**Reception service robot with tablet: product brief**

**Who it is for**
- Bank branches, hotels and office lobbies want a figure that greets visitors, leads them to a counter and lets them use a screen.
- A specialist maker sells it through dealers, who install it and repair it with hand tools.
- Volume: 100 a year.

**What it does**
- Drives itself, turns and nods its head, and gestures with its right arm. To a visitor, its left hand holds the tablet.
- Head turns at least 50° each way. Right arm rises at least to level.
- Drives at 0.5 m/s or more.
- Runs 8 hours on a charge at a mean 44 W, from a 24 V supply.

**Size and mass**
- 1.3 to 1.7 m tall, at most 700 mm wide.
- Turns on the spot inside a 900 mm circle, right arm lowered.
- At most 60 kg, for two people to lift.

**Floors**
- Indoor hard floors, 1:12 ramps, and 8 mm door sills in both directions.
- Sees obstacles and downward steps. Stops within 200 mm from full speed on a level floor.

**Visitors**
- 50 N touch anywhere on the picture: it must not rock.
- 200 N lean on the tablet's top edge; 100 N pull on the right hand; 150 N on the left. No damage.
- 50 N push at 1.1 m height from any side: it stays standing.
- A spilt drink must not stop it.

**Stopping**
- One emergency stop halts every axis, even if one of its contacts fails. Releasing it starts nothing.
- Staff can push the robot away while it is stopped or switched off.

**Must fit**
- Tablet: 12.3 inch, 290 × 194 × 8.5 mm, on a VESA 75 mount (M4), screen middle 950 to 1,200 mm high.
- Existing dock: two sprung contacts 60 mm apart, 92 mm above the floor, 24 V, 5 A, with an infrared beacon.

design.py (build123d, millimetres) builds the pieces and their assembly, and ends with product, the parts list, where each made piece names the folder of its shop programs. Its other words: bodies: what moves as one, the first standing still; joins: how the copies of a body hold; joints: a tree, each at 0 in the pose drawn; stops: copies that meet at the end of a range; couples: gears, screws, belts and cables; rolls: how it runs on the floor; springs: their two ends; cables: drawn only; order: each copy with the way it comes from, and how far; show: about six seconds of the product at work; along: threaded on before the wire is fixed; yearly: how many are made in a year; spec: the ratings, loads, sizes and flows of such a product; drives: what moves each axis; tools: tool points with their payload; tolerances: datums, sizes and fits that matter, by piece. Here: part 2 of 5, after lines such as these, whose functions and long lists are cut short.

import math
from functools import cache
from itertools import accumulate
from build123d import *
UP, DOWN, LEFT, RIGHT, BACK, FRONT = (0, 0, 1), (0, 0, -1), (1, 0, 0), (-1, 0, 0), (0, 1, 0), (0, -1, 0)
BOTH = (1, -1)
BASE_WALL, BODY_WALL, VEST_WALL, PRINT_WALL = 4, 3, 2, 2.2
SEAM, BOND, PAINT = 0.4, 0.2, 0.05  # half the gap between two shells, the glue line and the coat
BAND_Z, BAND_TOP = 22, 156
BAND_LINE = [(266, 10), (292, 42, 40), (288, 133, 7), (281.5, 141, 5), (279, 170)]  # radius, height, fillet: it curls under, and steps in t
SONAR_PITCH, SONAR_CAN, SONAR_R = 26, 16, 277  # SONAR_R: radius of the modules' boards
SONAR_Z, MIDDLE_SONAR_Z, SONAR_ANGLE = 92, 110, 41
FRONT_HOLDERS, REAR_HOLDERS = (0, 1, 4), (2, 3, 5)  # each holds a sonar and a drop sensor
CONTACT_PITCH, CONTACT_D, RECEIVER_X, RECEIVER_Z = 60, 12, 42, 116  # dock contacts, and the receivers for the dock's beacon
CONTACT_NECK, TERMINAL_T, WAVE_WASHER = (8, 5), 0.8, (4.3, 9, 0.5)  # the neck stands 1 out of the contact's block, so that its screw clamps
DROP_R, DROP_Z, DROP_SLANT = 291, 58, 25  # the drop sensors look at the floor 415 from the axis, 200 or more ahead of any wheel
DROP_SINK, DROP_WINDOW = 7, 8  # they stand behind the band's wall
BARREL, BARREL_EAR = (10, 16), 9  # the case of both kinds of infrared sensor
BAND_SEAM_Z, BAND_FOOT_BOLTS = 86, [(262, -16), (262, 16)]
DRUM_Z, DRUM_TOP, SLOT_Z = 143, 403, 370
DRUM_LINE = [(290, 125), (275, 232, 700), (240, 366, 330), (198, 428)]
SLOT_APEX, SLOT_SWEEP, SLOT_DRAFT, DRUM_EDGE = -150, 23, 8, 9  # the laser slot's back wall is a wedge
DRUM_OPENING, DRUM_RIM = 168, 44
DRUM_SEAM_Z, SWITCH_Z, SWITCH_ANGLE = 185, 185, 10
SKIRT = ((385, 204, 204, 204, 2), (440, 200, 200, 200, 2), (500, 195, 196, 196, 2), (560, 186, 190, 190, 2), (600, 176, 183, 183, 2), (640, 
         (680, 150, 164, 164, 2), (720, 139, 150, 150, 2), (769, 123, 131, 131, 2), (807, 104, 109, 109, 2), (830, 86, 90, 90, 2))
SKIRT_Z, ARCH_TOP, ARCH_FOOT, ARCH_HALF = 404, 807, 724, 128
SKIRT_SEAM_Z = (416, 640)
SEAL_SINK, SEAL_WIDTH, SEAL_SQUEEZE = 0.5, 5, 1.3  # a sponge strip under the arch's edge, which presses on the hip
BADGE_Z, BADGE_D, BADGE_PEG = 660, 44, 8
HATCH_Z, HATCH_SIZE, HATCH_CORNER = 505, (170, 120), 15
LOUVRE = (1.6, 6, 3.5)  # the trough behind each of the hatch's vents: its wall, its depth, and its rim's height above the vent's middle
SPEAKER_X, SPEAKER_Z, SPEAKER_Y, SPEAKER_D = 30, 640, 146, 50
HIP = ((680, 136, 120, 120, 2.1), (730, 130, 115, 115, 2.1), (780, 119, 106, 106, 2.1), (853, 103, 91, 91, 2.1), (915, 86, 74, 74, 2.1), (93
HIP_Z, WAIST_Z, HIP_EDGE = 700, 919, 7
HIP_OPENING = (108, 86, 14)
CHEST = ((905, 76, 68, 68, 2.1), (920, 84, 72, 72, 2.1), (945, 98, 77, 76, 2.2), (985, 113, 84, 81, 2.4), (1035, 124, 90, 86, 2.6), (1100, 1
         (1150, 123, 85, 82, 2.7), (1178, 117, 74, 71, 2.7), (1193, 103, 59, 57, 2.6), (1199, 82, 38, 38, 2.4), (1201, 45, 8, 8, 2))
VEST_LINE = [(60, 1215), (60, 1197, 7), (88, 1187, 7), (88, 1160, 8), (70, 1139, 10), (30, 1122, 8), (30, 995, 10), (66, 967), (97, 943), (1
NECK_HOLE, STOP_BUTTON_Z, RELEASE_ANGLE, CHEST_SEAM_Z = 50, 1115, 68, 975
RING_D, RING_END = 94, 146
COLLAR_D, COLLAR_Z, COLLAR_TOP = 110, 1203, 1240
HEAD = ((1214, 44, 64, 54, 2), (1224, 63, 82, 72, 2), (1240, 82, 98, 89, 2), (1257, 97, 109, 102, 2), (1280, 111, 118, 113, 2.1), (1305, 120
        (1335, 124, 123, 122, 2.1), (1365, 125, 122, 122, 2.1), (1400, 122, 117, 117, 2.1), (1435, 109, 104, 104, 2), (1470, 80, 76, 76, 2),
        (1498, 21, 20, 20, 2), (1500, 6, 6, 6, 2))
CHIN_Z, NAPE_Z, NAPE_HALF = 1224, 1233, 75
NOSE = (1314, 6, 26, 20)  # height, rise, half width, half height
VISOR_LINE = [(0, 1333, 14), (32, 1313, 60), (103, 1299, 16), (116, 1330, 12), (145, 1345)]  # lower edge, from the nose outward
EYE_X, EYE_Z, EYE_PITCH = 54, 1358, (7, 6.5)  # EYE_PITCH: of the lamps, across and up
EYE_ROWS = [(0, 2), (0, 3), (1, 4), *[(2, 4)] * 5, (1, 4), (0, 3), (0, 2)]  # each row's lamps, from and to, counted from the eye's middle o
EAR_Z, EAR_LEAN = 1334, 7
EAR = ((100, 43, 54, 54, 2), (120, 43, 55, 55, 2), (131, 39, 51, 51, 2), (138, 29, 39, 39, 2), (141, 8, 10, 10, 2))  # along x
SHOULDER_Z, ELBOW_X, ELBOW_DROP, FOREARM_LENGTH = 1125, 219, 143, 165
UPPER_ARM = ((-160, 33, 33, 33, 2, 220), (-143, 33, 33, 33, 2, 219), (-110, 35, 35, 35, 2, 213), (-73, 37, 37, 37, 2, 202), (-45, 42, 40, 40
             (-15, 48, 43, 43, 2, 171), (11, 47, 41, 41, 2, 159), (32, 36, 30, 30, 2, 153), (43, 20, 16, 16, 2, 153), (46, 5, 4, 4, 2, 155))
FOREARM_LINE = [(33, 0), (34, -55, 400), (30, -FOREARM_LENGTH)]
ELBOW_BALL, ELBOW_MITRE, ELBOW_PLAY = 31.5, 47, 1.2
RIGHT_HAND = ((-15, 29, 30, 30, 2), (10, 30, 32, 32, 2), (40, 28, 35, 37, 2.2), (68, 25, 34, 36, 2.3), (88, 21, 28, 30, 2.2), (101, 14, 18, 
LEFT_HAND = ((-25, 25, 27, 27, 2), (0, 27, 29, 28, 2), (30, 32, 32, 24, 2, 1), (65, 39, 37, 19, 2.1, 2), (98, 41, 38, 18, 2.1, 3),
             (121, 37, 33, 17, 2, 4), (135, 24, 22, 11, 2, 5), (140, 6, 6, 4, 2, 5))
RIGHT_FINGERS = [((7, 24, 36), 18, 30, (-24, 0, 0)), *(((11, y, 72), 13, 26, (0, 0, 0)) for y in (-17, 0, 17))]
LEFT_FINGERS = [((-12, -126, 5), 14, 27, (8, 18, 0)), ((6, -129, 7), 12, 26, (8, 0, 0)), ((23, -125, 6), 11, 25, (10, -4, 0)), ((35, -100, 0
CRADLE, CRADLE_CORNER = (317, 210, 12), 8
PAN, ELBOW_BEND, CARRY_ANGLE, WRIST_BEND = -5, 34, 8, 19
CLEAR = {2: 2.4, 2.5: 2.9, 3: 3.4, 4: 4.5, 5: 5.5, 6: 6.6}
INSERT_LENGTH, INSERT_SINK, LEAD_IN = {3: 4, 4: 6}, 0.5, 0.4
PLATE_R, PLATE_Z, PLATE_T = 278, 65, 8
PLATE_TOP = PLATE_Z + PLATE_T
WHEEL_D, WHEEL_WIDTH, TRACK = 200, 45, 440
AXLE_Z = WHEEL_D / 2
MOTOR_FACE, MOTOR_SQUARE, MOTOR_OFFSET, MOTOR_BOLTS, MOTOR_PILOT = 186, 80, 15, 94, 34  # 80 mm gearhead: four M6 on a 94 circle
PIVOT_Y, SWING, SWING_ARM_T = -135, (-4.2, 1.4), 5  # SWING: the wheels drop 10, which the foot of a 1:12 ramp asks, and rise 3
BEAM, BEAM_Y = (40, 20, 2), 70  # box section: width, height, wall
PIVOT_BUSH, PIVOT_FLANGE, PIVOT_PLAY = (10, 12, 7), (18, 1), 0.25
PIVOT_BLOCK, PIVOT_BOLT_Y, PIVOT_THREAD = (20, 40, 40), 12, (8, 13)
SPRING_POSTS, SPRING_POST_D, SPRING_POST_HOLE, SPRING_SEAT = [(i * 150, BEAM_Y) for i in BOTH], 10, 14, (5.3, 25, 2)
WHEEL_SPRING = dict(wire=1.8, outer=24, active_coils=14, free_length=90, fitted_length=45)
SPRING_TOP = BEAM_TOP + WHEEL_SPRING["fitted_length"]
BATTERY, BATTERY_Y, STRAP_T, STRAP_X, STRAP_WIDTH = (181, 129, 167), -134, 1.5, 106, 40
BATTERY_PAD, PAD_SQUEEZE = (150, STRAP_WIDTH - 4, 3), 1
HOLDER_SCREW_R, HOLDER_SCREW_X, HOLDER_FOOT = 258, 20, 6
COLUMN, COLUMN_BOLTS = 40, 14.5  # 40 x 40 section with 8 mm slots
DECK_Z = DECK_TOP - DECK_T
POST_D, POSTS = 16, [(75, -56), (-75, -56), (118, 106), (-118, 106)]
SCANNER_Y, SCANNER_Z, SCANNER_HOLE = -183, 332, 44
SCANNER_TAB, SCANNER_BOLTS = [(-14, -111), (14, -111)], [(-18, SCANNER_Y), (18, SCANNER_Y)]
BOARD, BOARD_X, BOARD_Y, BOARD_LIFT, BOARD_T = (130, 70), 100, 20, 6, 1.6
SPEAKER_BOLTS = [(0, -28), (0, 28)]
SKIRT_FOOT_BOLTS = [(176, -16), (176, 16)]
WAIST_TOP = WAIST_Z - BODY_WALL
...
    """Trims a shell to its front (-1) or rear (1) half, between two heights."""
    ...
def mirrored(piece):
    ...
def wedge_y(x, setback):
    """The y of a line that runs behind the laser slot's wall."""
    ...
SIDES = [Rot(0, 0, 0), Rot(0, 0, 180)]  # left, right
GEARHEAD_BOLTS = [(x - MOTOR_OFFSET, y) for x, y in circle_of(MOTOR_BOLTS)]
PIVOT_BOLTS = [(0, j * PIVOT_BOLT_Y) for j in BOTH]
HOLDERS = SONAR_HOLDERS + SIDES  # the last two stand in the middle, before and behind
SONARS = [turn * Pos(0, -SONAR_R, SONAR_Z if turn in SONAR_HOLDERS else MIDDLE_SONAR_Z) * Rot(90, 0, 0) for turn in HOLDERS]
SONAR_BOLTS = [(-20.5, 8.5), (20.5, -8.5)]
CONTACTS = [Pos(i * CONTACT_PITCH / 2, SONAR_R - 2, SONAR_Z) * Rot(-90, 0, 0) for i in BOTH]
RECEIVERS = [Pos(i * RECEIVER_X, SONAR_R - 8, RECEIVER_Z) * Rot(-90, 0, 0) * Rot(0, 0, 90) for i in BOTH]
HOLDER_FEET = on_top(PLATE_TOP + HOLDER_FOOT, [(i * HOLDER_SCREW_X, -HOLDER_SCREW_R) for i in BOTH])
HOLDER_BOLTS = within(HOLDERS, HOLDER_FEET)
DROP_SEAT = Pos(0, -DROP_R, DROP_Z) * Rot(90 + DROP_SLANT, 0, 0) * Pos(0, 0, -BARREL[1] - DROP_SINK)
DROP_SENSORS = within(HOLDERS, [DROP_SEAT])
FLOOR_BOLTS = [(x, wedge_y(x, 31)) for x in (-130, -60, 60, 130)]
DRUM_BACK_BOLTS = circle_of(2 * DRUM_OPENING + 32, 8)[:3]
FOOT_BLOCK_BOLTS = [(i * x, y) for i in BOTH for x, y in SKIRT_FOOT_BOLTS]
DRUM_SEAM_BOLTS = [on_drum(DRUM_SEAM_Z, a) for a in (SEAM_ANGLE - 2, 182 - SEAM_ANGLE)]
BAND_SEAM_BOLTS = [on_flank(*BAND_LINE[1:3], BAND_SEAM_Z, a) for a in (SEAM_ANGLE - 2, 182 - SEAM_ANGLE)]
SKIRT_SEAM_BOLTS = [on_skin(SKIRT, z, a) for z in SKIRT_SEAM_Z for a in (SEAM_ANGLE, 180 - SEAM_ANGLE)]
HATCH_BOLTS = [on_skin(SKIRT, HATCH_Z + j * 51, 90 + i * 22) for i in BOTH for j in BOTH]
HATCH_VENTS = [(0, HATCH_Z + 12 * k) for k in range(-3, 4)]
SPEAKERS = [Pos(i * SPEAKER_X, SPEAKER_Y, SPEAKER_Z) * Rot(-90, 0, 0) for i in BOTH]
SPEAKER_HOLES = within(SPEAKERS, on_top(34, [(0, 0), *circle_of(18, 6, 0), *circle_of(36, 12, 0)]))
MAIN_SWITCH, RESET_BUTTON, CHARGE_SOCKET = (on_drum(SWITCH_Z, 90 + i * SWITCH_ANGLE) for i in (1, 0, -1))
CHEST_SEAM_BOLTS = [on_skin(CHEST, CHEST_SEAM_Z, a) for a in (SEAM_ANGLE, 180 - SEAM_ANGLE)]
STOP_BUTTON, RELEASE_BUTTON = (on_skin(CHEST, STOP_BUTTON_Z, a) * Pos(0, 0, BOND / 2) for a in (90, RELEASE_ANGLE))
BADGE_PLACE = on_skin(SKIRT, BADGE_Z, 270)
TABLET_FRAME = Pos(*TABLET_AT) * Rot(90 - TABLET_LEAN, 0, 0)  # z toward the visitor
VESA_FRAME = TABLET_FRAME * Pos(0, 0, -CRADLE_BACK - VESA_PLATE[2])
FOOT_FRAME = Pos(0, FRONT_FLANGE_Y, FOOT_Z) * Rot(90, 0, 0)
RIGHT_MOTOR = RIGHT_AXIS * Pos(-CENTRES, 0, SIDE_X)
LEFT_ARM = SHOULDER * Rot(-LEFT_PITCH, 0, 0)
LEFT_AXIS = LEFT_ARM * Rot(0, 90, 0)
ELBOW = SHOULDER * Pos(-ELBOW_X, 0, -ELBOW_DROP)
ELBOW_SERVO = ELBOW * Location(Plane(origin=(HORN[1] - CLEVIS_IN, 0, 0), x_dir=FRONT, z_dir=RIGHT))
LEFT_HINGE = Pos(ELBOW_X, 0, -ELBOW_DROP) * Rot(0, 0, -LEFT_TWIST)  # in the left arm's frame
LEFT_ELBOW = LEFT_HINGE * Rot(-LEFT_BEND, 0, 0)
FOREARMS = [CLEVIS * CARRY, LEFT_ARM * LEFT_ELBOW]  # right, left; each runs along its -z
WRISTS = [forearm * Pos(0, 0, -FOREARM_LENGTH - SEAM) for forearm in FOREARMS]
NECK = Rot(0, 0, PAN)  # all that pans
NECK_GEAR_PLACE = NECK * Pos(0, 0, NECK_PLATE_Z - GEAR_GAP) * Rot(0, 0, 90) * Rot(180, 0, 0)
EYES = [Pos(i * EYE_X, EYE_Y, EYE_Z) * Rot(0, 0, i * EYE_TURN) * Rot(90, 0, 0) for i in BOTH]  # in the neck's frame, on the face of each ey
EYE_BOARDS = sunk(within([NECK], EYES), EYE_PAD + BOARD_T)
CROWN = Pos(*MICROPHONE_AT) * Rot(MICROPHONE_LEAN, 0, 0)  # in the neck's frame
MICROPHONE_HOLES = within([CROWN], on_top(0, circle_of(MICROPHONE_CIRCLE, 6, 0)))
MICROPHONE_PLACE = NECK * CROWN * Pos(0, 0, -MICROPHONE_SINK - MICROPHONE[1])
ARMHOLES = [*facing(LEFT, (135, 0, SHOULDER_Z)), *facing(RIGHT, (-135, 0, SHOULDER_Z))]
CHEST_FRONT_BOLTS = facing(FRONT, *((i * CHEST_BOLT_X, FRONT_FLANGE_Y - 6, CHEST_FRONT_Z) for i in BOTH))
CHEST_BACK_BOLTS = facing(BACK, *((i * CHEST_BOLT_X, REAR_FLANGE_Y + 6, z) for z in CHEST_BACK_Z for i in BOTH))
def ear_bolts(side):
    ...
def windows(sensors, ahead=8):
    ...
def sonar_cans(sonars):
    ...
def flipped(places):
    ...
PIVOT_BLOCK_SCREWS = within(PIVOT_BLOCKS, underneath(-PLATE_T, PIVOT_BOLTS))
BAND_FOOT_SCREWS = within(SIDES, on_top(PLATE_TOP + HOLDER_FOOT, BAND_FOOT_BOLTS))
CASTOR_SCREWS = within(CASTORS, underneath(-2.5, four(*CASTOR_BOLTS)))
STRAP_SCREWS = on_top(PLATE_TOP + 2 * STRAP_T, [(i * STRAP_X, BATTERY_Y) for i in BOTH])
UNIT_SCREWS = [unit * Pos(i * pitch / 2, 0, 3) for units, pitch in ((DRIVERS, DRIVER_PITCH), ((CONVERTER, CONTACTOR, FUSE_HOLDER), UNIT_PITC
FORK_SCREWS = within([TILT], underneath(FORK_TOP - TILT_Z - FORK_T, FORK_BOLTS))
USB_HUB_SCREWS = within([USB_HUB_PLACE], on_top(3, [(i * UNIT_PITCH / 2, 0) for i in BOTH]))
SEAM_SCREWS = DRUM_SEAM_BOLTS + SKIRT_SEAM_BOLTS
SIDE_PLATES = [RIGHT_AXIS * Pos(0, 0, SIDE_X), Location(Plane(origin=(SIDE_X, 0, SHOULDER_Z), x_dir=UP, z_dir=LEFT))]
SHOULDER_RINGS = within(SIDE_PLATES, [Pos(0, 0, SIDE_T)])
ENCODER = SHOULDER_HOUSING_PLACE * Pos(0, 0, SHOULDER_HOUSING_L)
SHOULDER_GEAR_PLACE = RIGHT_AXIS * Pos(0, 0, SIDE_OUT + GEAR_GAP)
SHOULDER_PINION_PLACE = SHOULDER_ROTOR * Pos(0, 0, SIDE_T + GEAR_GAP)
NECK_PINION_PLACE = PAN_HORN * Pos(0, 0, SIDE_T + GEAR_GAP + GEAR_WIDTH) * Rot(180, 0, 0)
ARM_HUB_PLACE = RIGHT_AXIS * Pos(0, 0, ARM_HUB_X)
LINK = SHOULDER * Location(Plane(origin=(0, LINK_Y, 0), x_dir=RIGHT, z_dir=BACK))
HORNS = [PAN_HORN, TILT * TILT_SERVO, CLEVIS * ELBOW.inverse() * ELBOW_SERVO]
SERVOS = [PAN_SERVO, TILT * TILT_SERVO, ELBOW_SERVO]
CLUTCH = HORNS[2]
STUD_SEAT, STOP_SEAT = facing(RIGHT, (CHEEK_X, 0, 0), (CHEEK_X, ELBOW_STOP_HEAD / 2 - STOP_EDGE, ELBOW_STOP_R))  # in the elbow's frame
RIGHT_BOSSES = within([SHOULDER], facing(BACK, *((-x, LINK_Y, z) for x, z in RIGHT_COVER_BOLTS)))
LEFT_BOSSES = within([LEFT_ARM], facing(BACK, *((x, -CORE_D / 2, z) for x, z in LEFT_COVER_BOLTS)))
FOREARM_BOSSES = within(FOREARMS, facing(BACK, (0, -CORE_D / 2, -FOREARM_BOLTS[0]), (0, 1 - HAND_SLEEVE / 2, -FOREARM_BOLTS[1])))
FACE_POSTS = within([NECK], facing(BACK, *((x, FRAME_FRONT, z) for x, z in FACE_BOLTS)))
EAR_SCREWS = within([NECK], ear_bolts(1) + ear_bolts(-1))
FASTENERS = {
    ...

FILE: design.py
    "Seam insert": ("INSERT M4x6", sunk(SEAM_SCREWS, BASE_WALL + INSERT_SINK) + sunk(CHEST_SEAM_BOLTS, BODY_WALL + INSERT_SINK) + sunk(BAND_SEAM_BOLTS, BASE_WALL + INSERT_SINK)),
    "Seam screw": ("ISO7380 M4x12", SEAM_SCREWS + lifted(CHEST_SEAM_BOLTS, PAINT) + BAND_SEAM_BOLTS),
    "Hatch insert": ("INSERT M3x4", sunk(HATCH_BOLTS, BASE_WALL + INSERT_SINK)),
    "Hatch screw": ("ISO7380 M3x10", HATCH_BOLTS),
    "Speaker screw": ("TAPPING 2.9x9.5", within(SPEAKERS, underneath(-1.5, SPEAKER_BOLTS))),
    "Hip screw": ("ISO7380 M4x8", on_top(WAIST_Z, HIP_BOLTS)),
    "Rod screw": ("ISO4762 M6x16", underneath(COLUMN_TOP, four(*RODS)) + on_top(CHEST_PLATE_TOP, four(*RODS))),
    "Side plate screw": ("ISO4762 M4x12", underneath(CHEST_PLATE_Z, four(SIDE_X + SIDE_T / 2, SIDE_BOLT_Y))),
    "USB hub screw": ("ISO4762 M4x10", USB_HUB_SCREWS),
    "Neck plate screw": ("ISO4762 M4x16", on_top(NECK_PLATE_TOP, four(SIDE_X + SIDE_T / 2, SIDE_BOLT_Y))),
    "Shoulder housing screw": ("ISO4762 M3x12", within(SIDE_PLATES[:1], on_top(SIDE_T - 3, circle_of(SHOULDER_BOLTS)))),
    "Shoulder motor screw, thread lock": ("ISO4762 M4x10", within([RIGHT_MOTOR], on_top(SIDE_T - 4, circle_of(SHOULDER_MOTOR_BOLTS)))),
    "Encoder screw": ("ISO4762 M3x16", within([ENCODER], on_top(9, circle_of(SHOULDER_BOLTS, 2, 0)))),
    "Rotor set screw, thread lock": ("ISO4026 M3x4", within([ENCODER], facing(BACK, (0, 13.99, ROTOR_SET_Z)))),
    "Neck housing screw": ("ISO4762 M3x12", underneath(NECK_PLATE_Z + 3, circle_of(NECK_BOLTS))),
    "Set screw, thread lock": ("ISO4026 M5x6", [SHOULDER_GEAR_PLACE * facing(FRONT, (0, SHAFT_FLAT - 16, GEAR_SET_Z))[0], SHOULDER_PINION_PLACE * facing(FRONT, (0, -9.99, GEAR_SET_Z))[0],
                                   NECK_GEAR_PLACE * facing(LEFT, (18.5 - SHAFT_FLAT, 0, GEAR_SET_Z))[0], ARM_HUB_PLACE * facing(FRONT, (0, SHAFT_FLAT - 16, ARM_HUB[2] / 2))[0]]),
    "Servo screw": ("ISO4762 M2.5x35", within(SERVOS[:2], underneath(2 - SERVO[2], SERVO_BOLTS))),
    "Pinion screw, thread lock": ("ISO4762 M2x16", within([NECK_PINION_PLACE], underneath(PINION_RECESS, circle_of(HORN_BOLTS)))),
    "Tilt horn screw, thread lock": ("ISO4762 M2x6", within(HORNS[1:2], on_top(HORN[1] + YOKE_T, circle_of(HORN_BOLTS)))),
    "Elbow horn screw, thread lock": ("ISO4762 M2x5", within([CLUTCH], on_top(CLUTCH_FACE, circle_of(HORN_BOLTS)))),
    "Lever screw, thread lock": ("ISO7380 M4x6", within([CLUTCH], on_top(LEVER_Z + CLUTCH_T, LEVER_BOLTS))),
    "Elbow stop screw, thread lock": ("ISO4762 M4x5", [ELBOW * STOP_SEAT]),
    "Stud screw, thread lock": ("ISO7380 M5x6", flipped(sunk([ELBOW * STUD_SEAT], ELBOW_BRACKET_T))),
    "Elbow bracket screw, thread lock": ("ISO7380 M4x8", within([ELBOW], facing(BACK, *((x, LINK_Y + LINK_T, z) for x, z in ELBOW_BRACKET_BOLTS)))),
    "Yoke screw, thread lock": ("ISO4762 M4x10", within([NECK], on_top(YOKE_Z + YOKE_T, circle_of(YOKE_BOLTS)))),
    "Collar screw": ("ISO4762 M3x8", within([NECK], on_top(YOKE_Z + YOKE_T + 3, [(0, j * COLLAR_BOLT_Y) for j in BOTH]))),
    "Fork screw": ("ISO4762 M4x12", FORK_SCREWS),
    "Microphone screw": ("TAPPING 2.9x16", within([MICROPHONE_PLACE], underneath(0, MICROPHONE_BOLTS))),
    "Face insert": ("INSERT M4x6", FACE_POSTS),
    "Face screw": ("ISO4762 M4x10", sunk(FACE_POSTS, -FORK_T)),
    "Eye insert": ("INSERT M3x4", within(EYE_BOARDS, underneath(BOARD_T, EYE_BOLTS))),
    "Eye screw": ("ISO4762 M3x6", within(EYE_BOARDS, underneath(0, EYE_BOLTS))),
    "Ear insert": ("INSERT M3x4", sunk(EAR_SCREWS, EAR_BOLT_X - EAR_INSERT_X)),
    "Ear screw": ("ISO4762 M3x16", EAR_SCREWS),
    "Chest screw": ("ISO4762 M4x12", CHEST_FRONT_BOLTS + CHEST_BACK_BOLTS),
    "Ring screw": ("ISO4762 M4x12", within(SHOULDER_RINGS, on_top(6, [(0, j * RING_BOLT_Y) for j in BOTH]))),
    "Hub screw, thread lock": ("ISO4762 M4x12", within([LINK], on_top(LINK_T, [(ARM_HUB_X + x, y) for x, y in ARM_HUB_BOLTS]))),
    "Elbow servo screw, thread lock": ("ISO4762 M2.5x12", within([ELBOW_SERVO], facing(RIGHT, *((-LINK_Y - LINK_T, y, z) for y, z in SERVO_SIDE_BOLTS)))),
    "Clevis screw, thread lock": ("ISO4762 M3x10", within(FOREARMS[:1], on_top(-CLEVIS_BASE, CLEVIS_BOLTS))),
    "Socket screw": ("ISO4762 M4x12", within([LEFT_AXIS], on_top(104, circle_of(SOCKET_BOLTS)))),
    "Core pin": ("ISO2338 5x24", within([LEFT_ARM], facing(BACK, (SOCKET_CROSS_X, -12, 0)))),
    "Arm insert": ("INSERT M3x4", RIGHT_BOSSES + LEFT_BOSSES + FOREARM_BOSSES),
    "Right cover screw": ("ISO4762 M3x16", sunk(RIGHT_BOSSES, -LINK_T - 5)),
    "Cover screw": ("ISO4762 M3x30", sunk(LEFT_BOSSES, -CORE_D - 5) + within(FOREARMS, facing(BACK, *((0, COVER_SEAT + 1, -drop) for drop in FOREARM_BOLTS)))),
    "Foot screw": ("ISO4762 M4x8", within([FOOT_FRAME], on_top(FOOT[2], four(*FOOT_BOLTS)))),
    "VESA screw": ("ISO7380 M4x8", within([VESA_FRAME], underneath(0, four(VESA / 2, VESA / 2)))),
    "Cradle screw": ("TAPPING 2.9x13", within([TABLET_FRAME], underneath(-CRADLE_BACK, CRADLE_BOLTS))),
}


# ================================================================ formed shells
@cache
def band_body(inset):
    with BuildPart() as p:
        revolve(spun(BAND_LINE, inset), Axis.Z)
    return p.part


def band_half(side, holders):
    """holders: which of the six stand in this half."""
    with BuildPart() as p:
        add(band_body(0))
        keep_half(side, BAND_Z, BAND_TOP)
        add(band_body(BASE_WALL), mode=Mode.SUBTRACT)
        holes(sonar_cans([SONARS[k] for k in holders]), SONAR_CAN + 1, 20)
        holes(windows([DROP_SENSORS[k] for k in holders], DROP_SINK + 4), DROP_WINDOW, 12)
    return p.part


def make_band_front():
    return band_half(-1, FRONT_HOLDERS)


def make_band_back():
    with BuildPart() as p:
        add(band_half(1, REAR_HOLDERS))
        holes(lifted(CONTACTS, 20), CONTACT_D + 1, 20)
        holes(windows(RECEIVERS), BARREL[0] + 2, 20)
        holes(through_wall(BAND_SEAM_BOLTS), CLEAR[5], 8)
    return p.part


def wedge(setback):
    """All that lies in front of the laser slot's wall, in plan."""
    return outline((-320, wedge_y(320, setback)), (-320, -320), (320, -320), (320, wedge_y(320, setback)), (0, wedge_y(0, setback), 30))


@cache
def drum_body(inset):
    """The drum with its laser slot; both halves are cut from this one shape."""
    with BuildPart() as p:
        revolve(spun(DRUM_LINE, inset), Axis.Z)
        split(bisect_by=Plane.XY.offset(DRUM_TOP - inset), keep=Keep.BOTTOM)
        draft, sweep = math.radians(SLOT_DRAFT), math.radians(SLOT_SWEEP)
        foot = inset * math.tan(math.pi / 4 - draft / 2) / math.cos(sweep)
        extrude(Pos(0, foot, SLOT_Z - inset) * wedge(0), 50, dir=(0, math.tan(draft) / math.cos(sweep), 1), mode=Mode.SUBTRACT)
        floor = p.faces().filter_by(Plane.XY).sort_by(Axis.Z)[1]
        fillet(floor.edges().sort_by(SortBy.LENGTH)[:-1], 4 + inset)
        flank = p.faces().filter_by(GeomType.REVOLUTION).sort_by(Axis.Z)[-1]
        rim = [e for e in flank.edges() if min(v.Z for v in e.vertices()) > SLOT_Z - 10]
        fillet([*{*rim, *p.faces().filter_by(Plane.XY).sort_by(Axis.Z)[-1].edges()}], DRUM_EDGE - inset)
    return p.part


def behind_wedge(radius, setback, corner):
    """A disc less what lies in front of a line behind the laser slot's wall."""
    with BuildSketch() as s:
        Circle(radius)
        add(wedge(setback), mode=Mode.SUBTRACT)
        fillet([v for v in s.vertices() if v.Y < -10 and abs(v.X) > 100], corner)
    return s.sketch.face()


def drum_half(side):
    with BuildPart() as p:
        add(drum_body(0))
        keep_half(side, DRUM_Z, DRUM_TOP + 1)
        add(drum_body(BASE_WALL), mode=Mode.SUBTRACT)
        extrude(Pos(0, 0, DECK_Z) * behind_wedge(DRUM_OPENING, DRUM_RIM, 10), 20, mode=Mode.SUBTRACT)
        holes(on_top(DRUM_TOP, FLOOR_BOLTS + FOOT_BLOCK_BOLTS + DRUM_BACK_BOLTS), CLEAR[5], BASE_WALL + 1)
    return p.part


def make_drum_front():
    with BuildPart() as p:
        add(drum_half(-1))
        holes([Pos(0, SCANNER_Y, SLOT_Z + 1)], SCANNER_HOLE, BASE_WALL + 2)
        holes(on_top(DRUM_TOP, SCANNER_TAB), CLEAR[5], BASE_WALL + 1)  # room for the tips of the scanner bracket's screws
    return p.part


def through_wall(places):
    return within(places, [Pos(0, 0, 2)])


def make_drum_back():
    with BuildPart() as p:
        add(drum_half(1))
        holes(through_wall(DRUM_SEAM_BOLTS), CLEAR[5], 8)
        holes(through_wall([MAIN_SWITCH]), 20.5, 8)
        holes(through_wall([RESET_BUTTON]), 16.5, 8)
        holes(through_wall([CHARGE_SOCKET]), 12.5, 8)
    return p.part


def ahead(face):
    """A sketch seen from the front (x across, y the height), set behind the robot to be extruded through it."""
    return Plane.XZ.offset(-300) * face


def rounded(width, height, corner, at=(0, 0)):
    return outline(*((at[0] + i * width / 2, at[1] + j * height / 2, corner) for i, j in ((1, 1), (-1, 1), (-1, -1), (1, -1))))


def arch():
    """What is trimmed off above the skirt's arch."""
    with BuildSketch() as s:
        with BuildLine():
            ThreePointArc((-ARCH_HALF, ARCH_FOOT), (0, ARCH_TOP), (ARCH_HALF, ARCH_FOOT))
            Polyline((ARCH_HALF, ARCH_FOOT), (170, ARCH_FOOT), (170, 860), (-170, 860), (-170, ARCH_FOOT), (-ARCH_HALF, ARCH_FOOT))
        make_face()
        fillet([v for v in s.vertices() if abs(abs(v.X) - ARCH_HALF) < 1], 12)
    return s.sketch.face()


@cache
def skirt_half(side):
    with BuildPart() as p:
        add(body(SKIRT))
        keep_half(side, SKIRT_Z, ARCH_TOP + 10)
        add(body(SKIRT, BASE_WALL), mode=Mode.SUBTRACT)
        extrude(ahead(arch()), 600, dir=FRONT, mode=Mode.SUBTRACT)
    return p.part


def make_skirt_front():
    with BuildPart() as p:
        add(skirt_half(-1))
        holes(through_wall([BADGE_PLACE]), BADGE_PEG, 8)
    return p.part


@cache
def make_waist_seal():
    """Stuck under the edge of the skirt's arch, it keeps what is spilt out of the gap round the hip. Drawn as it sits."""
    with BuildPart() as p:
        extrude(ahead(Pos(0, -SEAL_SINK - SEAL_WIDTH) * arch() - Pos(0, -SEAL_SINK) * arch()), 600, dir=FRONT)
        block((-170, 170), (-170, 0), (HIP_Z, ARCH_TOP), Mode.INTERSECT)
        add(body(SKIRT, BASE_WALL + BOND), mode=Mode.INTERSECT)
        add(body(HIP, SEAL_SQUEEZE, 10), mode=Mode.SUBTRACT)
    return p.part


def hatch_outline(grow):
    return rounded(HATCH_SIZE[0] + 2 * grow, HATCH_SIZE[1] + 2 * grow, HATCH_CORNER + grow, (0, HATCH_Z))


def make_skirt_back():
    with BuildPart() as p:
        add(skirt_half(1))
        extrude(ahead(hatch_outline(SEAM)), 200, dir=FRONT, mode=Mode.SUBTRACT)
        holes(through_wall(SKIRT_SEAM_BOLTS), CLEAR[5], 8)
        holes(SPEAKER_HOLES, 4, 26)
    return p.part


def hatch_vents():
    return [rounded(100, 5, 2.4, at) for at in HATCH_VENTS]


def make_hatch():
    """Behind each vent lies a trough, whose rim stands higher than the vent: what splashes in runs out again, and the air passes over the rim."""
    wall, depth, rim = LOUVRE
    with BuildPart() as p:
        extrude(ahead(hatch_outline(-SEAM)), 200, dir=FRONT)
        add(body(SKIRT), mode=Mode.INTERSECT)
        with BuildPart(mode=Mode.SUBTRACT):
            add(body(SKIRT, BASE_WALL))
            with BuildPart(mode=Mode.SUBTRACT):  # the troughs, still solid toward the robot's middle
                for _, z in HATCH_VENTS:
                    block((-52 - wall, 52 + wall), (90, 250), (z - 2.5 - wall, z + rim))
                with BuildPart(mode=Mode.SUBTRACT):
                    for _, z in HATCH_VENTS:
                        block((-52, 52), (80, 260), (z - 2.5, z + rim + 1))
                    add(body(SKIRT, BASE_WALL + depth), mode=Mode.SUBTRACT)
        add(body(SKIRT, BASE_WALL + depth + wall), mode=Mode.SUBTRACT)
        with BuildPart(mode=Mode.SUBTRACT):  # the vents end inside their troughs
            extrude([ahead(vent) for vent in hatch_vents()], 200, dir=FRONT)
            add(body(SKIRT, BASE_WALL + depth / 2), mode=Mode.SUBTRACT)
        holes(through_wall(HATCH_BOLTS), CLEAR[4], 8)
    return p.part


def hip_body(inset):
    with BuildPart() as p:
        add(body(HIP, inset, 10))
        split(bisect_by=Plane.XY.offset(WAIST_Z - inset), keep=Keep.BOTTOM)
        fillet(p.faces().sort_by(Axis.Z)[-1].edges(), HIP_EDGE - inset)
    return p.part


def make_hip():
    with BuildPart() as p:
        add(hip_body(0))
        split(bisect_by=Plane.XY.offset(HIP_Z), keep=Keep.TOP)
        add(hip_body(BODY_WALL), mode=Mode.SUBTRACT)
        extrude(Pos(0, 0, WAIST_TOP - 1) * rounded(*HIP_OPENING), 10, mode=Mode.SUBTRACT)
        holes(on_top(WAIST_Z, HIP_BOLTS), CLEAR[5], BODY_WALL + 1)
    return p.part


def chest_body(inset):
    return body(CHEST, inset, 26, 32)


def chest_half(side, bolts):
    with BuildPart() as p:
        add(chest_body(0))
        keep_half(side, WAIST_Z + 1, COLLAR_Z + 5)
        add(chest_body(BODY_WALL), mode=Mode.SUBTRACT)
        holes(ARMHOLES, RING_D + 2, 45)
        holes([Pos(0, 0, COLLAR_Z + 2)], NECK_HOLE, 12)
        pegs(bolts, 9, 50, Mode.SUBTRACT)  # the screws' heads pass through to their blocks
    return p.part


def foot_window():
    return rounded(*FOOT_WINDOW, (0, FOOT_Z))


def make_chest_front():
    with BuildPart() as p:
        add(chest_half(-1, CHEST_FRONT_BOLTS))
        extrude(ahead(foot_window()), 600, dir=FRONT, mode=Mode.SUBTRACT)
    return p.part

def make_chest_back():
    with BuildPart() as p:
        add(chest_half(1, CHEST_BACK_BOLTS))
        holes(through_wall([STOP_BUTTON]), 22.5, 8)
        holes(through_wall([RELEASE_BUTTON]), 16.5, 8)
        holes(through_wall(CHEST_SEAM_BOLTS), CLEAR[5], 8)
    return p.part


@cache
def make_vest_left():
    with BuildPart() as p:
        extrude(Plane.XZ.offset(SEAM) * outline(*VEST_LINE), 150, dir=FRONT)
        add(chest_body(-BOND - VEST_WALL), mode=Mode.INTERSECT)
        add(chest_body(-BOND), mode=Mode.SUBTRACT)
        holes(ARMHOLES[:1], RING_D + 2, 45)
    return p.part


def make_vest_right():
    return mirrored(make_vest_left())


def head_body(inset):
    return body(HEAD, inset, 26, 40, NOSE)


def visor_side(up):
    """All above (1) or below (-1) the line that parts visor and jaw, with the seam's gap."""
    line = shifted([(-x, *rest) for x, *rest in VISOR_LINE[:0:-1]] + VISOR_LINE, up * SEAM)
    far = EYE_Z + up * 200
    return outline(*line, (line[-1][0], far), (line[0][0], far))


def face_half(up):
    with BuildPart() as p:
        extrude(Plane.XZ.offset(SEAM) * visor_side(up), 150, dir=FRONT)
        add(head_body(0), mode=Mode.INTERSECT)
        add(head_body(BODY_WALL), mode=Mode.SUBTRACT)
    return p.part


def make_visor():
    """Smoke-tinted and unbroken but for the microphone's holes: the eyes shine through it, and the camera looks through it."""
    with BuildPart() as p:
        add(face_half(1))
        holes(through_wall(MICROPHONE_HOLES), 2, 10)
    return p.part


def under_chin():
    """What is trimmed off for the neck."""
    with BuildSketch() as s:
        with BuildLine():
            edge = ThreePointArc((-NAPE_HALF - 10, NAPE_Z + 2.5), (0, CHIN_Z), (NAPE_HALF + 10, NAPE_Z + 2.5))
            Polyline(edge @ 1, (NAPE_HALF + 10, CHIN_Z - 30), (-NAPE_HALF - 10, CHIN_Z - 30), edge @ 0)
        make_face()
    return s.sketch.face()


def make_jaw():
    with BuildPart() as p:
        add(face_half(-1))
        extrude(ahead(under_chin()), 600, dir=FRONT, mode=Mode.SUBTRACT)
    return p.part


def make_cap():  # the back of the head
    with BuildPart() as p:
        add(head_body(0))
        keep_half(1, NAPE_Z, 1510)
        add(head_body(BODY_WALL), mode=Mode.SUBTRACT)
        holes(ear_bolts(1) + ear_bolts(-1), CLEAR[4], 12)
    return p.part


# ================================================================ printed covers
def make_collar():
    with BuildPart() as p:
        pegs([Pos(0, 0, COLLAR_Z)], COLLAR_D, COLLAR_TOP - COLLAR_Z)
        chamfer(p.edges().filter_by(GeomType.CIRCLE), 0.6)
        pegs([Pos(0, 0, COLLAR_Z)], COLLAR_D - 2 * PRINT_WALL, COLLAR_TOP - COLLAR_Z, Mode.SUBTRACT)
        for j in BOTH:  # tabs that lie on the yoke
            block((-10, 10), (j * (COLLAR_BOLT_Y - 6), j * (COLLAR_D / 2 - 1.5)), (YOKE_Z + YOKE_T, YOKE_Z + YOKE_T + 3))
        holes(on_top(YOKE_Z + YOKE_T + 3, [(0, j * COLLAR_BOLT_Y) for j in BOTH]), CLEAR[3], 3)
    return p.part


@cache
def make_shoulder_ring():
    """Along z from the side plate; its end wall faces the arm, and its skirt guards the gear."""
    length = RING_END - SIDE_OUT
    with BuildPart() as p:
        pegs([Pos()], RING_D, length)
        fillet(p.edges().sort_by(Axis.Z)[-1], 2)
        pegs([Pos()], RING_D - 2 * PRINT_WALL, length - PRINT_WALL, Mode.SUBTRACT)
        bolts = [(0, j * RING_BOLT_Y) for j in BOTH]
        with Locations(*((0, j * (RING_BOLT_Y + 1.5), 0) for j in BOTH)):
            Box(12, 13, length - 1, align=(Align.CENTER, Align.CENTER, Align.MIN))
        holes(on_top(length, bolts), CLEAR[4], length)
        holes(on_top(length, bolts), 8, length - 6)
        holes([Pos(0, 0, length)], 27, PRINT_WALL)
        pegs([Pos(-CENTRES, 0, 0)], 43, 14, Mode.SUBTRACT)  # room for the pinion
        pegs([Pos(-CENTRES, 0, 0)], 24, 22, Mode.SUBTRACT)
    return p.part


def mitre(inset):
    """What is cut off an arm's end at the elbow: square behind the hinge, slanted in front. The arm lies toward +z."""
    rise = 100 * math.tan(math.radians(ELBOW_MITRE))
    line = shifted([(-100, rise + 2), (0, 2), (100, 2)], inset)
    return Solid.extrude(Plane.YZ.offset(-100) * outline(*line, (100, -100), (line[0][0], -100)), Vector(200, 0, 0))


def upper_arm_body(inset, hinge):
    """The left upper arm with its elbow ball."""
    with BuildPart() as p:
        add(body(UPPER_ARM, inset, 16, 16))
        split(bisect_by=Plane.YZ.offset(RING_END + 1 + inset), keep=Keep.TOP)
        add(hinge * mitre(inset), mode=Mode.SUBTRACT)
        with Locations(hinge):
            Sphere(ELBOW_BALL - inset, rotation=(0, 90, 0))
    return p.part


def upper_arm_cover(side, hinge, bolts, reach):
    """A half shell with a boss for each screw, from its wall in to y = reach. The screws come from behind."""
    with BuildPart() as p:
        add(upper_arm_body(0, hinge))
        with BuildPart(mode=Mode.SUBTRACT):
            add(upper_arm_body(PRINT_WALL, hinge))
            pegs(facing((0, side, 0), *((x, reach, z) for x, z in bolts)), 10, 70, Mode.SUBTRACT)
        block((100, 300), (side * SEAM / 2, side * 100), (-200, 100), Mode.INTERSECT)
        holes(facing(RIGHT, (RING_END, 0, 0)), 27, 5)
        if side < 0:
            pegs(facing(FRONT, *((x, reach, z) for x, z in bolts)), 10, abs(reach) + 1)
            insert_holes(facing(BACK, *((x, reach, z) for x, z in bolts)), 3)
        else:
            pegs(facing(BACK, *((x, reach, z) for x, z in bolts)), CLEAR[3], 50, Mode.SUBTRACT)
            pegs(facing(BACK, *((x, reach + 5, z) for x, z in bolts)), 6.4, 50, Mode.SUBTRACT)
    return p.part


def right_upper_cover(side):
    hinge = Pos(ELBOW_X, 0, -ELBOW_DROP)
    with BuildPart() as p:
        add(upper_arm_cover(side, hinge, RIGHT_COVER_BOLTS, LINK_Y + (LINK_T if side > 0 else 0)))
        reach = CLEVIS_HALF + 3
        for i, lug in zip(BOTH, (reach, CLEVIS_LUG + 2)):  # slots for the clevis's outer and inner leg
            with BuildSketch(Plane.YZ.offset(ELBOW_X + i * (CLEVIS_IN + CLEVIS_T / 2 - 0.5))):
                with Locations((0, -ELBOW_DROP)):
                    add(outline((lug, 0), (lug, -10), (reach, -24), (reach, -40), (-40, -40), (-40, reach), (-24, reach), (-10, lug), (0, lug)))
            extrude(amount=CLEVIS_T / 2 + ELBOW_PLAY + 0.5, both=True, mode=Mode.SUBTRACT)
        half = SERVO[0] / 2 + 0.6
        block((ELBOW_X - CLEVIS_IN + 1.3, ELBOW_X + CLEVIS_IN - 3.3), (-half, half), (-ELBOW_DROP, -ELBOW_DROP + 36), Mode.SUBTRACT)  # room for the servo
    return mirrored(p.part)


def make_right_arm_front():
    return right_upper_cover(-1)


def make_right_arm_back():
    return right_upper_cover(1)


def left_upper_cover(side):
    with BuildPart() as p:
        add(upper_arm_cover(side, LEFT_HINGE, LEFT_COVER_BOLTS, side * CORE_D / 2))
        holes([LEFT_ELBOW], 40, 40)  # the core leaves the ball under the forearm's covers
    return p.part


def make_left_arm_front():
    return left_upper_cover(-1)


def make_left_arm_back():
    return left_upper_cover(1)


def forearm_body(inset):
    with BuildPart() as p:
        line = [(FOREARM_LINE[-1][0], -FOREARM_LENGTH - inset), *FOREARM_LINE[-2::-1]]
        revolve(spun(line, inset), Axis.Z)
        add(Rot(0, 180, 0) * Pos(0, 0, 5) * mitre(inset), mode=Mode.SUBTRACT)
    return p.part


def forearm_cover(side):
    """Its socket hugs the elbow ball. The upper bosses bear on the rod, the lower ones on the hand's sleeve."""
    bosses = [Pos(0, side * reach, -drop) * Rot(-90 * side, 0, 0) for drop, reach in zip(FOREARM_BOLTS, (CORE_D / 2, HAND_SLEEVE / 2 - 1))]
    with BuildPart() as p:
        add(forearm_body(0))
        with BuildPart(mode=Mode.SUBTRACT):
            add(forearm_body(PRINT_WALL))
            pegs(bosses, 10, 40, Mode.SUBTRACT)
        Sphere(ELBOW_BALL + ELBOW_PLAY, rotation=(0, 90, 0), mode=Mode.SUBTRACT)
        block((-28, 28), (-CLEVIS_HALF - 4, CLEVIS_HALF + 4), (-26, -8), Mode.SUBTRACT)  # room for the clevis
        block((-50, 50), (side * SEAM / 2, side * 50), (-200, 0), Mode.INTERSECT)
        if side < 0:
            pegs(bosses, 4, 4, Mode.SUBTRACT)
            pegs(bosses, 3.2, 11, Mode.SUBTRACT)
        else:
            pegs(bosses, CLEAR[3], 40, Mode.SUBTRACT)
            pegs(facing(BACK, *((0, COVER_SEAT + 1, -drop) for drop in FOREARM_BOLTS)), 6.4, 40, Mode.SUBTRACT)
    return p.part


@cache
def make_forearm_front():
    return forearm_cover(-1)


@cache
def make_forearm_back():
    return forearm_cover(1)


def ellipsoid(half, length):
    with BuildPart() as p:
        with BuildSketch(Plane.XZ):
            Ellipse(half, length)
            split(bisect_by=Plane.YZ)
        revolve(axis=Axis.Z)
    return p.part


def hand(rows, palm, fingers, finger_frame):
    """A hollow hand with its origin at the wrist; a sleeve takes the forearm's rod and its cross screw."""
    cross = FOREARM_LENGTH + SEAM - FOREARM_BOLTS[1]
    with BuildPart() as p:
        add(palm * body(rows, 0, 12, 16))
        for middle, half, length, turn in fingers:
            add(finger_frame * Pos(*middle) * Rot(*turn) * ellipsoid(half, length))
        split(bisect_by=Plane.XY, keep=Keep.BOTTOM)
        with BuildPart(mode=Mode.SUBTRACT):
            add(palm * body(rows, PRINT_WALL, 12, 16))
            split(bisect_by=Plane.XY.offset(-WRIST_WALL), keep=Keep.BOTTOM)
        with BuildSketch():
            Circle(HAND_SLEEVE / 2)
            Rectangle(HAND_SLEEVE, HAND_SLEEVE - 2, mode=Mode.INTERSECT)
            Circle(CORE_D / 2 + 0.15, mode=Mode.SUBTRACT)
        extrude(amount=cross + 10)
        holes(facing(BACK, (0, HAND_SLEEVE / 2, cross)), CLEAR[3], HAND_SLEEVE)
        holes(on_top(0, [(-18, 0), (18, 0)]), 8, WRIST_WALL + 0.5)  # the powder's way out
    return p.part


def make_right_hand():
    palm = Rot(0, -WRIST_BEND, 0) * Rot(180, 0, 0)
    return hand(RIGHT_HAND, palm, RIGHT_FINGERS, palm)


def make_left_hand():
    """Palm up and pointing ahead, its fingers curled round the cradle's lower edge."""
    upright = WRISTS[1].inverse() * Pos(WRISTS[1].position)
    with BuildPart() as p:
        add(hand(LEFT_HAND, upright * Rot(90, 0, 0), LEFT_FINGERS, upright))
        with Locations(WRISTS[1].inverse() * TABLET_FRAME * Pos(0, 0, (CRADLE[2] - CRADLE_BACK) / 2)):
            Box(CRADLE[0], CRADLE[1] + 0.6, CRADLE[2] + CRADLE_BACK + 6, mode=Mode.SUBTRACT)
    return p.part


@cache
def make_ear_left():
    pod = Pos(125, 0, EAR_Z) * Rot(0, EAR_LEAN, 0) * Pos(-125, 0, 0) * Location(Plane.YZ)
    with BuildPart() as p:
        add(pod * body(EAR, 0, 10, 16))
        with BuildPart(mode=Mode.SUBTRACT):
            add(pod * body(EAR, PRINT_WALL, 10, 16))
            pegs(within(ear_bolts(1), [Pos(0, 0, -20)]), 10, 40, Mode.SUBTRACT)
        add(head_body(-SEAM), mode=Mode.SUBTRACT)
        split(bisect_by=Plane.YZ.offset(106), keep=Keep.TOP)
        holes(ear_bolts(1), CLEAR[3], 15)
        pegs(ear_bolts(1), 6.4, 20, Mode.SUBTRACT)
    return p.part


def make_ear_right():
    return mirrored(make_ear_left())


def lamp_places():
    """Where an eye's lamps sit, row by row from the top."""
    return [(i * (k + 0.5) * EYE_PITCH[0], (len(EYE_ROWS) // 2 - row) * EYE_PITCH[1]) for row, ends in enumerate(EYE_ROWS) for i in BOTH for k in range(*ends)]


@cache
def make_eye_ring():
    """Opal sheet that spreads the lamps' light."""
    with BuildPart() as p:
        with BuildSketch():
            with Locations(*lamp_places()):
                Rectangle(*EYE_PITCH)
        extrude(amount=EYE_RING_T)
    return p.part


def eye_plate(eye, grow, z):
    return eye * Pos(0, 0, z) * rounded(EYE_BOARD[0] + 2 * grow, EYE_BOARD[1] + 2 * grow, EYE_CORNER + grow)


def make_face_mask():
    """A black liner under the visor, which also joins it to the jaw. It has a pad of light cells for each eye, a tube for the camera and a duct for each microphone."""
    posts = facing(FRONT, *((x, FRAME_FRONT, z) for x, z in FACE_BOLTS))
    seat = CROWN * Pos(0, 0, GASKET_T - GASKET_SQUEEZE - MICROPHONE_SINK)
    microphone_bolts = sunk(within([seat], on_top(0, MICROPHONE_BOLTS)), GASKET_T - GASKET_SQUEEZE)
    with BuildPart() as p:
        extrude(Plane.XZ.offset(-MASK_LIP) * Pos(0, -MASK_LAP) * visor_side(1), 150, dir=FRONT)
        add(head_body(BODY_WALL + BOND), mode=Mode.INTERSECT)
        with BuildPart(mode=Mode.SUBTRACT):
            add(head_body(BODY_WALL + BOND + MASK_WALL))
            extrude([eye_plate(eye, 1, -EYE_PAD) for eye in EYES], 30, mode=Mode.SUBTRACT)
            block((-26, 26), (-112, -112 + PRINT_WALL), (FACE_BOLTS[0][1], FACE_BOLTS[1][1]), Mode.SUBTRACT)  # a web that ties the posts to the pads
            pegs(posts, 10, 80, Mode.SUBTRACT)
            pegs(facing(FRONT, (0, CAMERA_Y, EYE_Z)), 16, 50, Mode.SUBTRACT)
            pegs([seat], MICROPHONE[0] - 2, 20, Mode.SUBTRACT)
            pegs(microphone_bolts, 7, 2, Mode.SUBTRACT)  # they set the gasket's squeeze
        block((-130, 130), (-130, 30), (CHIN_Z, MASK_Z), Mode.SUBTRACT)
        for i in BOTH:  # room for the ear blocks
            block((i * (EAR_INSERT_X - 7), i * 130), (-35, 30), (EAR_Z - 60, EAR_Z + 27), Mode.SUBTRACT)
        extrude([eye_plate(eye, -1, 0) for eye in EYES], 30, mode=Mode.SUBTRACT)
        with Locations(*EYES):  # the pupil, which locates the ring
            Box(4 * EYE_PITCH[0] - 0.8, 5 * EYE_PITCH[1] - 0.8, EYE_RING_T, align=(Align.CENTER, Align.CENTER, Align.MIN))
        with Locations(*within(EYES, on_top(-EYE_PAD / 2, lamp_places()))):
            Box(EYE_PITCH[0] - CELL_WALL, EYE_PITCH[1] - CELL_WALL, EYE_PAD, mode=Mode.SUBTRACT)
        holes(within(EYES, underneath(-EYE_PAD, EYE_BOLTS)), 4, INSERT_LENGTH[3])
        holes(within(EYES, underneath(-EYE_PAD, EYE_BOLTS)), 3.2, EYE_PAD + 0.3)
        holes(within(EYES, underneath(-EYE_PAD, [(0, 0)])), 11, 2.5)  # room for the pins of each board's plug
        holes(facing(BACK, (0, CAMERA_Y, EYE_Z)), 12.2, 60)
        holes(MICROPHONE_HOLES, 3, MICROPHONE_SINK)
        holes(flipped(microphone_bolts), 2.3, 7.6)
        insert_holes(flipped(posts), 4)
    return p.part


def make_microphone_gasket():  # foam, which seals each microphone to its duct
    with BuildPart() as p:
        pegs([Pos()], MICROPHONE[0] - 2, GASKET_T)
        holes(on_top(GASKET_T, circle_of(MICROPHONE_CIRCLE, 6, 0)), 3.5, GASKET_T)
        holes(on_top(GASKET_T, MICROPHONE_BOLTS), 7.5, GASKET_T)
    return p.part


def insert_holes(places, d):
    """For a heat-set insert, with room under it for the screw's tip."""
    holes(places, d + 1, INSERT_LENGTH[d])
    holes(places, d + 0.2, INSERT_LENGTH[d] + 6)


# ================================================================ printed blocks, bonded into the shells
def barrel_seats(places):
    """A bore for an infrared sensor, and a pilot hole for its screw."""
    pegs(places, BARREL[0] + 0.3, 30, Mode.SUBTRACT)
    pegs(within(places, [Pos(BARREL_EAR, 0)]), 1.7, 7, Mode.SUBTRACT)


def sonar_holder(z, half_width=27):
    """At the front: two feet for the chassis plate, an upright that follows the band and takes a sonar, and a drop sensor's seat under it."""
    board = Pos(0, -SONAR_R, z) * Rot(90, 0, 0)
    with BuildPart() as p:
        block((-half_width, half_width), (-300, -SONAR_R), (PLATE_TOP, z + 14))
        for i in BOTH:
            block((i * (HOLDER_SCREW_X - 7), i * (HOLDER_SCREW_X + 7)), (-300, 8 - HOLDER_SCREW_R), (PLATE_TOP, PLATE_TOP + HOLDER_FOOT))
        block((-14, 14), (-300, -SONAR_R - 3), (DROP_Z + 6, PLATE_TOP))
        with Locations(DROP_SEAT * Pos(2.5, 0, 12)):
            Box(21, 15, 24)
        add(band_body(BASE_WALL + BOND), mode=Mode.INTERSECT)
        holes(HOLDER_FEET, CLEAR[5], HOLDER_FOOT)
        holes(sonar_cans([board]), SONAR_CAN + 0.5, 20)
        pegs(within([board], on_top(0, SONAR_BOLTS)), 1.7, 7, Mode.SUBTRACT)
        barrel_seats([DROP_SEAT])
    return p.part


@cache
def make_sonar_holder():
    return sonar_holder(SONAR_Z)


def make_middle_sonar_holder():
    return sonar_holder(MIDDLE_SONAR_Z)


def make_contact_block():
    """The rear middle holder, which also carries the dock's contacts and receivers."""
    contacts, receivers = (within(SIDES[1:], places) for places in (CONTACTS, RECEIVERS))
    with BuildPart() as p:
        add(sonar_holder(MIDDLE_SONAR_Z, RECEIVER_X + 9))
        pegs(sunk(contacts, 4), CONTACT_D + 6, 7)
        with Locations(*within(receivers, [Pos(2.5, 0, 4.5)])):
            Box(21, 15, 9)
        pegs(contacts, CONTACT_D, 20, Mode.SUBTRACT)
        holes(contacts, CONTACT_NECK[0] + 0.4, 4)
        barrel_seats(receivers)
    return p.part


def seam_block(room, inner_x, z, bolts, foot=None, half=26, wall=BASE_WALL):
    """Lies across a side seam: bonded to the front half, with an insert for the rear half's screw at each end, so that one piece serves both sides. foot: the level that it stands on, and its screws."""
    with BuildPart() as p:
        block((inner_x, 300), (-half, half), (z - 13, z + 13))
        if foot:
            level, screws = foot
            block((screws[0][0] - 7, 300), (-half, half), (level, level + HOLDER_FOOT))
            holes(on_top(level + HOLDER_FOOT, screws), CLEAR[5], HOLDER_FOOT)
        add(room, mode=Mode.INTERSECT)
        for bolt in sunk([bolts[0], SIDES[1] * bolts[1]], wall):
            holes([bolt], 5, INSERT_LENGTH[4] + INSERT_SINK)
            holes([bolt], 4.2, 20)
    return p.part


@cache
def make_band_block():
    """It also ties both ends of the band to the chassis plate, outside the wheel."""
    return seam_block(band_body(BASE_WALL + BOND), 273, BAND_SEAM_Z, BAND_SEAM_BOLTS, foot=(PLATE_TOP, BAND_FOOT_BOLTS))


@cache
def make_drum_block():
    return seam_block(drum_body(BASE_WALL + BOND), 266, DRUM_SEAM_Z, DRUM_SEAM_BOLTS)


@cache
def make_skirt_foot():
    return seam_block(body(SKIRT, BASE_WALL + BOND), 186, SKIRT_SEAM_Z[0], SKIRT_SEAM_BOLTS[:2], foot=(DRUM_TOP, SKIRT_FOOT_BOLTS))


@cache
def make_skirt_block():
    return seam_block(body(SKIRT, BASE_WALL + BOND), 146, SKIRT_SEAM_Z[1], SKIRT_SEAM_BOLTS[2:])


@cache
def make_chest_seam_block():
    return seam_block(chest_body(BODY_WALL + BOND), 94, CHEST_SEAM_Z, CHEST_SEAM_BOLTS, half=17, wall=BODY_WALL)


def make_hatch_frame():
    with BuildPart() as p:
        extrude(ahead(hatch_outline(9) - hatch_outline(-6)), 200, dir=FRONT)
        add(body(SKIRT, BASE_WALL + BOND + 2.5), mode=Mode.SUBTRACT)
        pegs(sunk(HATCH_BOLTS, BASE_WALL + 8), 11, 9)
        add(body(SKIRT, BASE_WALL + BOND), mode=Mode.INTERSECT)
        holes(sunk(HATCH_BOLTS, BASE_WALL), 4, INSERT_LENGTH[3] + INSERT_SINK)
        holes(sunk(HATCH_BOLTS, BASE_WALL), 3.2, 9)
    return p.part


def make_speaker_holder():
    """Two short ducts from the loudspeakers to the holes in the skirt."""
    with BuildPart() as p:
        pegs(SPEAKERS, SPEAKER_D - 2, 40)
        add(body(SKIRT, BASE_WALL + BOND), mode=Mode.INTERSECT)
        pegs(SPEAKERS, SPEAKER_D + 4, 2.5)
        pegs(within(SPEAKERS, on_top(0, SPEAKER_BOLTS)), 7.5, 9)
        block((-8, 8), (SPEAKER_Y, SPEAKER_Y + 2.5), (SPEAKER_Z - 10, SPEAKER_Z + 10))
        pegs(SPEAKERS, SPEAKER_D - 7, 50, Mode.SUBTRACT)
        pegs(within(SPEAKERS, on_top(0, SPEAKER_BOLTS)), 2.3, 9, Mode.SUBTRACT)
    return p.part


def chest_block(bolts, face_y, z):
    """Reaches from a chest shell to the frame; the screws' heads sink into it."""
    with BuildPart() as p:
        block((-CHEST_BOLT_X - 9, CHEST_BOLT_X + 9), (face_y, math.copysign(120, face_y)), (z - 8, z + 8))
        add(chest_body(BODY_WALL + BOND / 2), mode=Mode.INTERSECT)
        holes(bolts, CLEAR[4] + 0.5, 6)
        pegs(bolts, 9, 50, Mode.SUBTRACT)
    return p.part


def make_chest_block():
    """With a frame round the window for the tablet's bracket, which keeps fingers out of the chest."""
    with BuildPart() as p:
        block((-FOOT_WINDOW[0] / 2 - 3, FOOT_WINDOW[0] / 2 + 3), (FRONT_FLANGE_Y, -120), (FOOT_Z - FOOT_WINDOW[1] / 2 - 3, CHEST_FRONT_Z - 7))
        add(chest_body(BODY_WALL + BOND / 2), mode=Mode.INTERSECT)
        add(chest_block(CHEST_FRONT_BOLTS, FRONT_FLANGE_Y, CHEST_FRONT_Z))
        extrude(ahead(foot_window()), 600, dir=FRONT, mode=Mode.SUBTRACT)
    return p.part


def make_lower_back_block():
    return chest_block(CHEST_BACK_BOLTS[:2], REAR_FLANGE_Y, CHEST_BACK_Z[0])


def make_upper_back_block():
    return chest_block(CHEST_BACK_BOLTS[2:], SIDE_HALF, CHEST_BACK_Z[1])


@cache
def make_ear_block_left():
    """Bonded across the seam of visor and jaw; the cap and the ear are screwed to it."""
    with BuildPart() as p:
        block((EAR_INSERT_X - 6, 130), (-34, 21), (EAR_Z - 26, EAR_Z + 26))
        add(head_body(BODY_WALL + BOND), mode=Mode.INTERSECT)
        holes(ear_bolts(1), 4, EAR_BOLT_X - EAR_INSERT_X + INSERT_LENGTH[3])
        holes(ear_bolts(1), 3.2, 30)
    return p.part


def make_ear_block_right():
    return mirrored(make_ear_block_left())


# ================================================================ chassis
def drill_points(places):
    return [(place.position.X, place.position.Y) for place in places]


def make_chassis_plate():
    wheel_out, wheel_half, arm_in, gearhead_half = (TRACK + WHEEL_WIDTH) / 2 + 5, WHEEL_D / 2 + 3, MOTOR_FACE - 3, MOTOR_SQUARE / 2 + 7
    half = [(wheel_out, wheel_half, 12), (arm_in, wheel_half, 6), (arm_in, gearhead_half, 4), (MOTOR_FACE - 62, gearhead_half, 4), (MOTOR_FACE - 62, 25, 4), (MOTOR_FACE - 102, 25, 6)]
    opening = outline(*half, *((x, -y, *r) for x, y, *r in half[::-1]))  # round wheel, arm, gearhead and motor
    mouth = [(40, -PLATE_R - 10), (10, 20 - PLATE_R, 5), (10, 28 - PLATE_R, 4)]
    notch = outline(*mouth, *((-x, *rest) for x, *rest in mouth[::-1]))  # for a drop sensor and its lead
    with BuildPart() as p:
        with BuildSketch():
            Circle(PLATE_R)
            add([side * opening for side in SIDES], mode=Mode.SUBTRACT)
            add([holder * notch for holder in HOLDERS], mode=Mode.SUBTRACT)
        extrude(amount=PLATE_T)
        holes(on_top(PLATE_T, four(COLUMN_BOLTS, COLUMN_BOLTS) + SPRING_POSTS), CLEAR[5], PLATE_T)
        holes(on_top(PLATE_T, POSTS + drill_points(PIVOT_BLOCK_SCREWS)), CLEAR[6], PLATE_T)
        for d, places in ((6, CASTOR_SCREWS), (5, STRAP_SCREWS), (4, UNIT_SCREWS + HOLDER_BOLTS + BAND_FOOT_SCREWS)):
            holes(on_top(PLATE_T, drill_points(places)), d, PLATE_T)
    return p.part


@cache
def make_swing_arm():
    """Flat, with its origin on the wheel's axle; x runs back, from the pivot past the gearhead to the beam."""
    half, boss, tail = MOTOR_SQUARE / 2 + 4, 15, BEAM_Y + BEAM[0] / 2 + 5
    with BuildPart() as p:
        extrude(outline((PIVOT_Y - boss, -boss, 12), (-half, MOTOR_OFFSET - half, 10), (half, MOTOR_OFFSET - half, 10), (tail, -5, 5), (tail, BEAM[1] + 5, 5),
                        (half, MOTOR_OFFSET + half, 10), (-half, MOTOR_OFFSET + half, 10), (PIVOT_Y - boss, boss, 12)), SWING_ARM_T)
        holes([Pos(0, 0, SWING_ARM_T)], MOTOR_PILOT, SWING_ARM_T)
        holes(on_top(SWING_ARM_T, [(y, -x) for x, y in GEARHEAD_BOLTS]), CLEAR[6], SWING_ARM_T)
        holes([Pos(PIVOT_Y, 0, SWING_ARM_T)], PIVOT_BUSH[1], SWING_ARM_T)
    return p.part


def make_axle_beam():
    """Welded between the arms; the spring posts pass through it."""
    width, height, wall = BEAM
    with BuildPart() as p:
        extrude(Plane.YZ * (rounded(width, height, 2 * wall) - rounded(width - 2 * wall, height - 2 * wall, wall)), MOTOR_FACE, both=True)
        holes(on_top(height / 2, [(x, 0) for x, _ in SPRING_POSTS]), SPRING_POST_HOLE, height)
    return p.part


@cache
def make_pivot_block():
    """Its screws are tightened last, with the block pushed up to the bush on a feeler."""
    thick, length, height = PIVOT_BLOCK
    with BuildPart() as p:
        block((-thick / 2, thick / 2), (-length / 2, length / 2), (0, height))
        holes(facing(LEFT, (thick / 2, 0, AXLE_Z - PLATE_TOP)), PIVOT_THREAD[0], thick)
        blind_threads(underneath(0, PIVOT_BOLTS), 6, 11)
    return p.part


@cache
def make_spring_post():
    return tapped_rod(SPRING_POST_D, SPRING_TOP - PLATE_TOP, 5, 16)


@cache
def make_wheel_spring():
    with BuildPart() as p:
        pegs([Pos()], WHEEL_SPRING["outer"], WHEEL_SPRING["fitted_length"])
        pegs([Pos()], WHEEL_SPRING["outer"] - 2 * WHEEL_SPRING["wire"], WHEEL_SPRING["fitted_length"], Mode.SUBTRACT)
    return p.part


def key_seat(key, z, shaft=20):
    """The floor of a key's seat in a shaft along z; it faces +x."""
    with BuildSketch() as s:
        SlotOverall(key[1], key[0], rotation=90)
    return Plane.YZ.offset(shaft / 2 - key[2]) * Pos(0, z) * s.sketch.face()


def keyway_top(key, shaft=20):
    """From the axis to the roof of the hub's keyway."""
    return shaft / 2 - key[2] + key[0] + 0.3


def keyway(key, length, shaft=20):
    block((0, keyway_top(key, shaft)), (-key[0] / 2, key[0] / 2), (0, length), Mode.SUBTRACT)

def make_battery_tray():
    lip, z = BATTERY[1] / 2 + 2 + STRAP_T / 2, STRAP_T / 2
    with BuildPart() as p:
        extrude(Plane.YZ * folded([(-lip, 20), (-lip, z), (lip, z), (lip, 20)], STRAP_T), STRAP_X + 10, both=True)
        fillet(p.edges().group_by(Axis.Z)[-1].filter_by(Axis.Y), 5)
        holes(on_top(STRAP_T, [(i * STRAP_X, 0) for i in BOTH]), CLEAR[5] + 0.5, STRAP_T)
    return p.part


def strap_line():
    leg, foot, top, end = BATTERY[0] / 2 + 0.5 + STRAP_T / 2, STRAP_T / 2, BATTERY[2] + BATTERY_PAD[2] - PAD_SQUEEZE + STRAP_T / 2, STRAP_X + 9
    return [(-end, foot), (-leg, foot), (-leg, top), (leg, top), (leg, foot), (end, foot)]


def make_battery_strap():
    with BuildPart() as p:
        extrude(Plane.XZ * folded(strap_line(), STRAP_T), STRAP_WIDTH / 2, both=True)
        holes(on_top(STRAP_T, [(i * STRAP_X, 0) for i in BOTH]), CLEAR[5] + 0.5, STRAP_T)
    return p.part
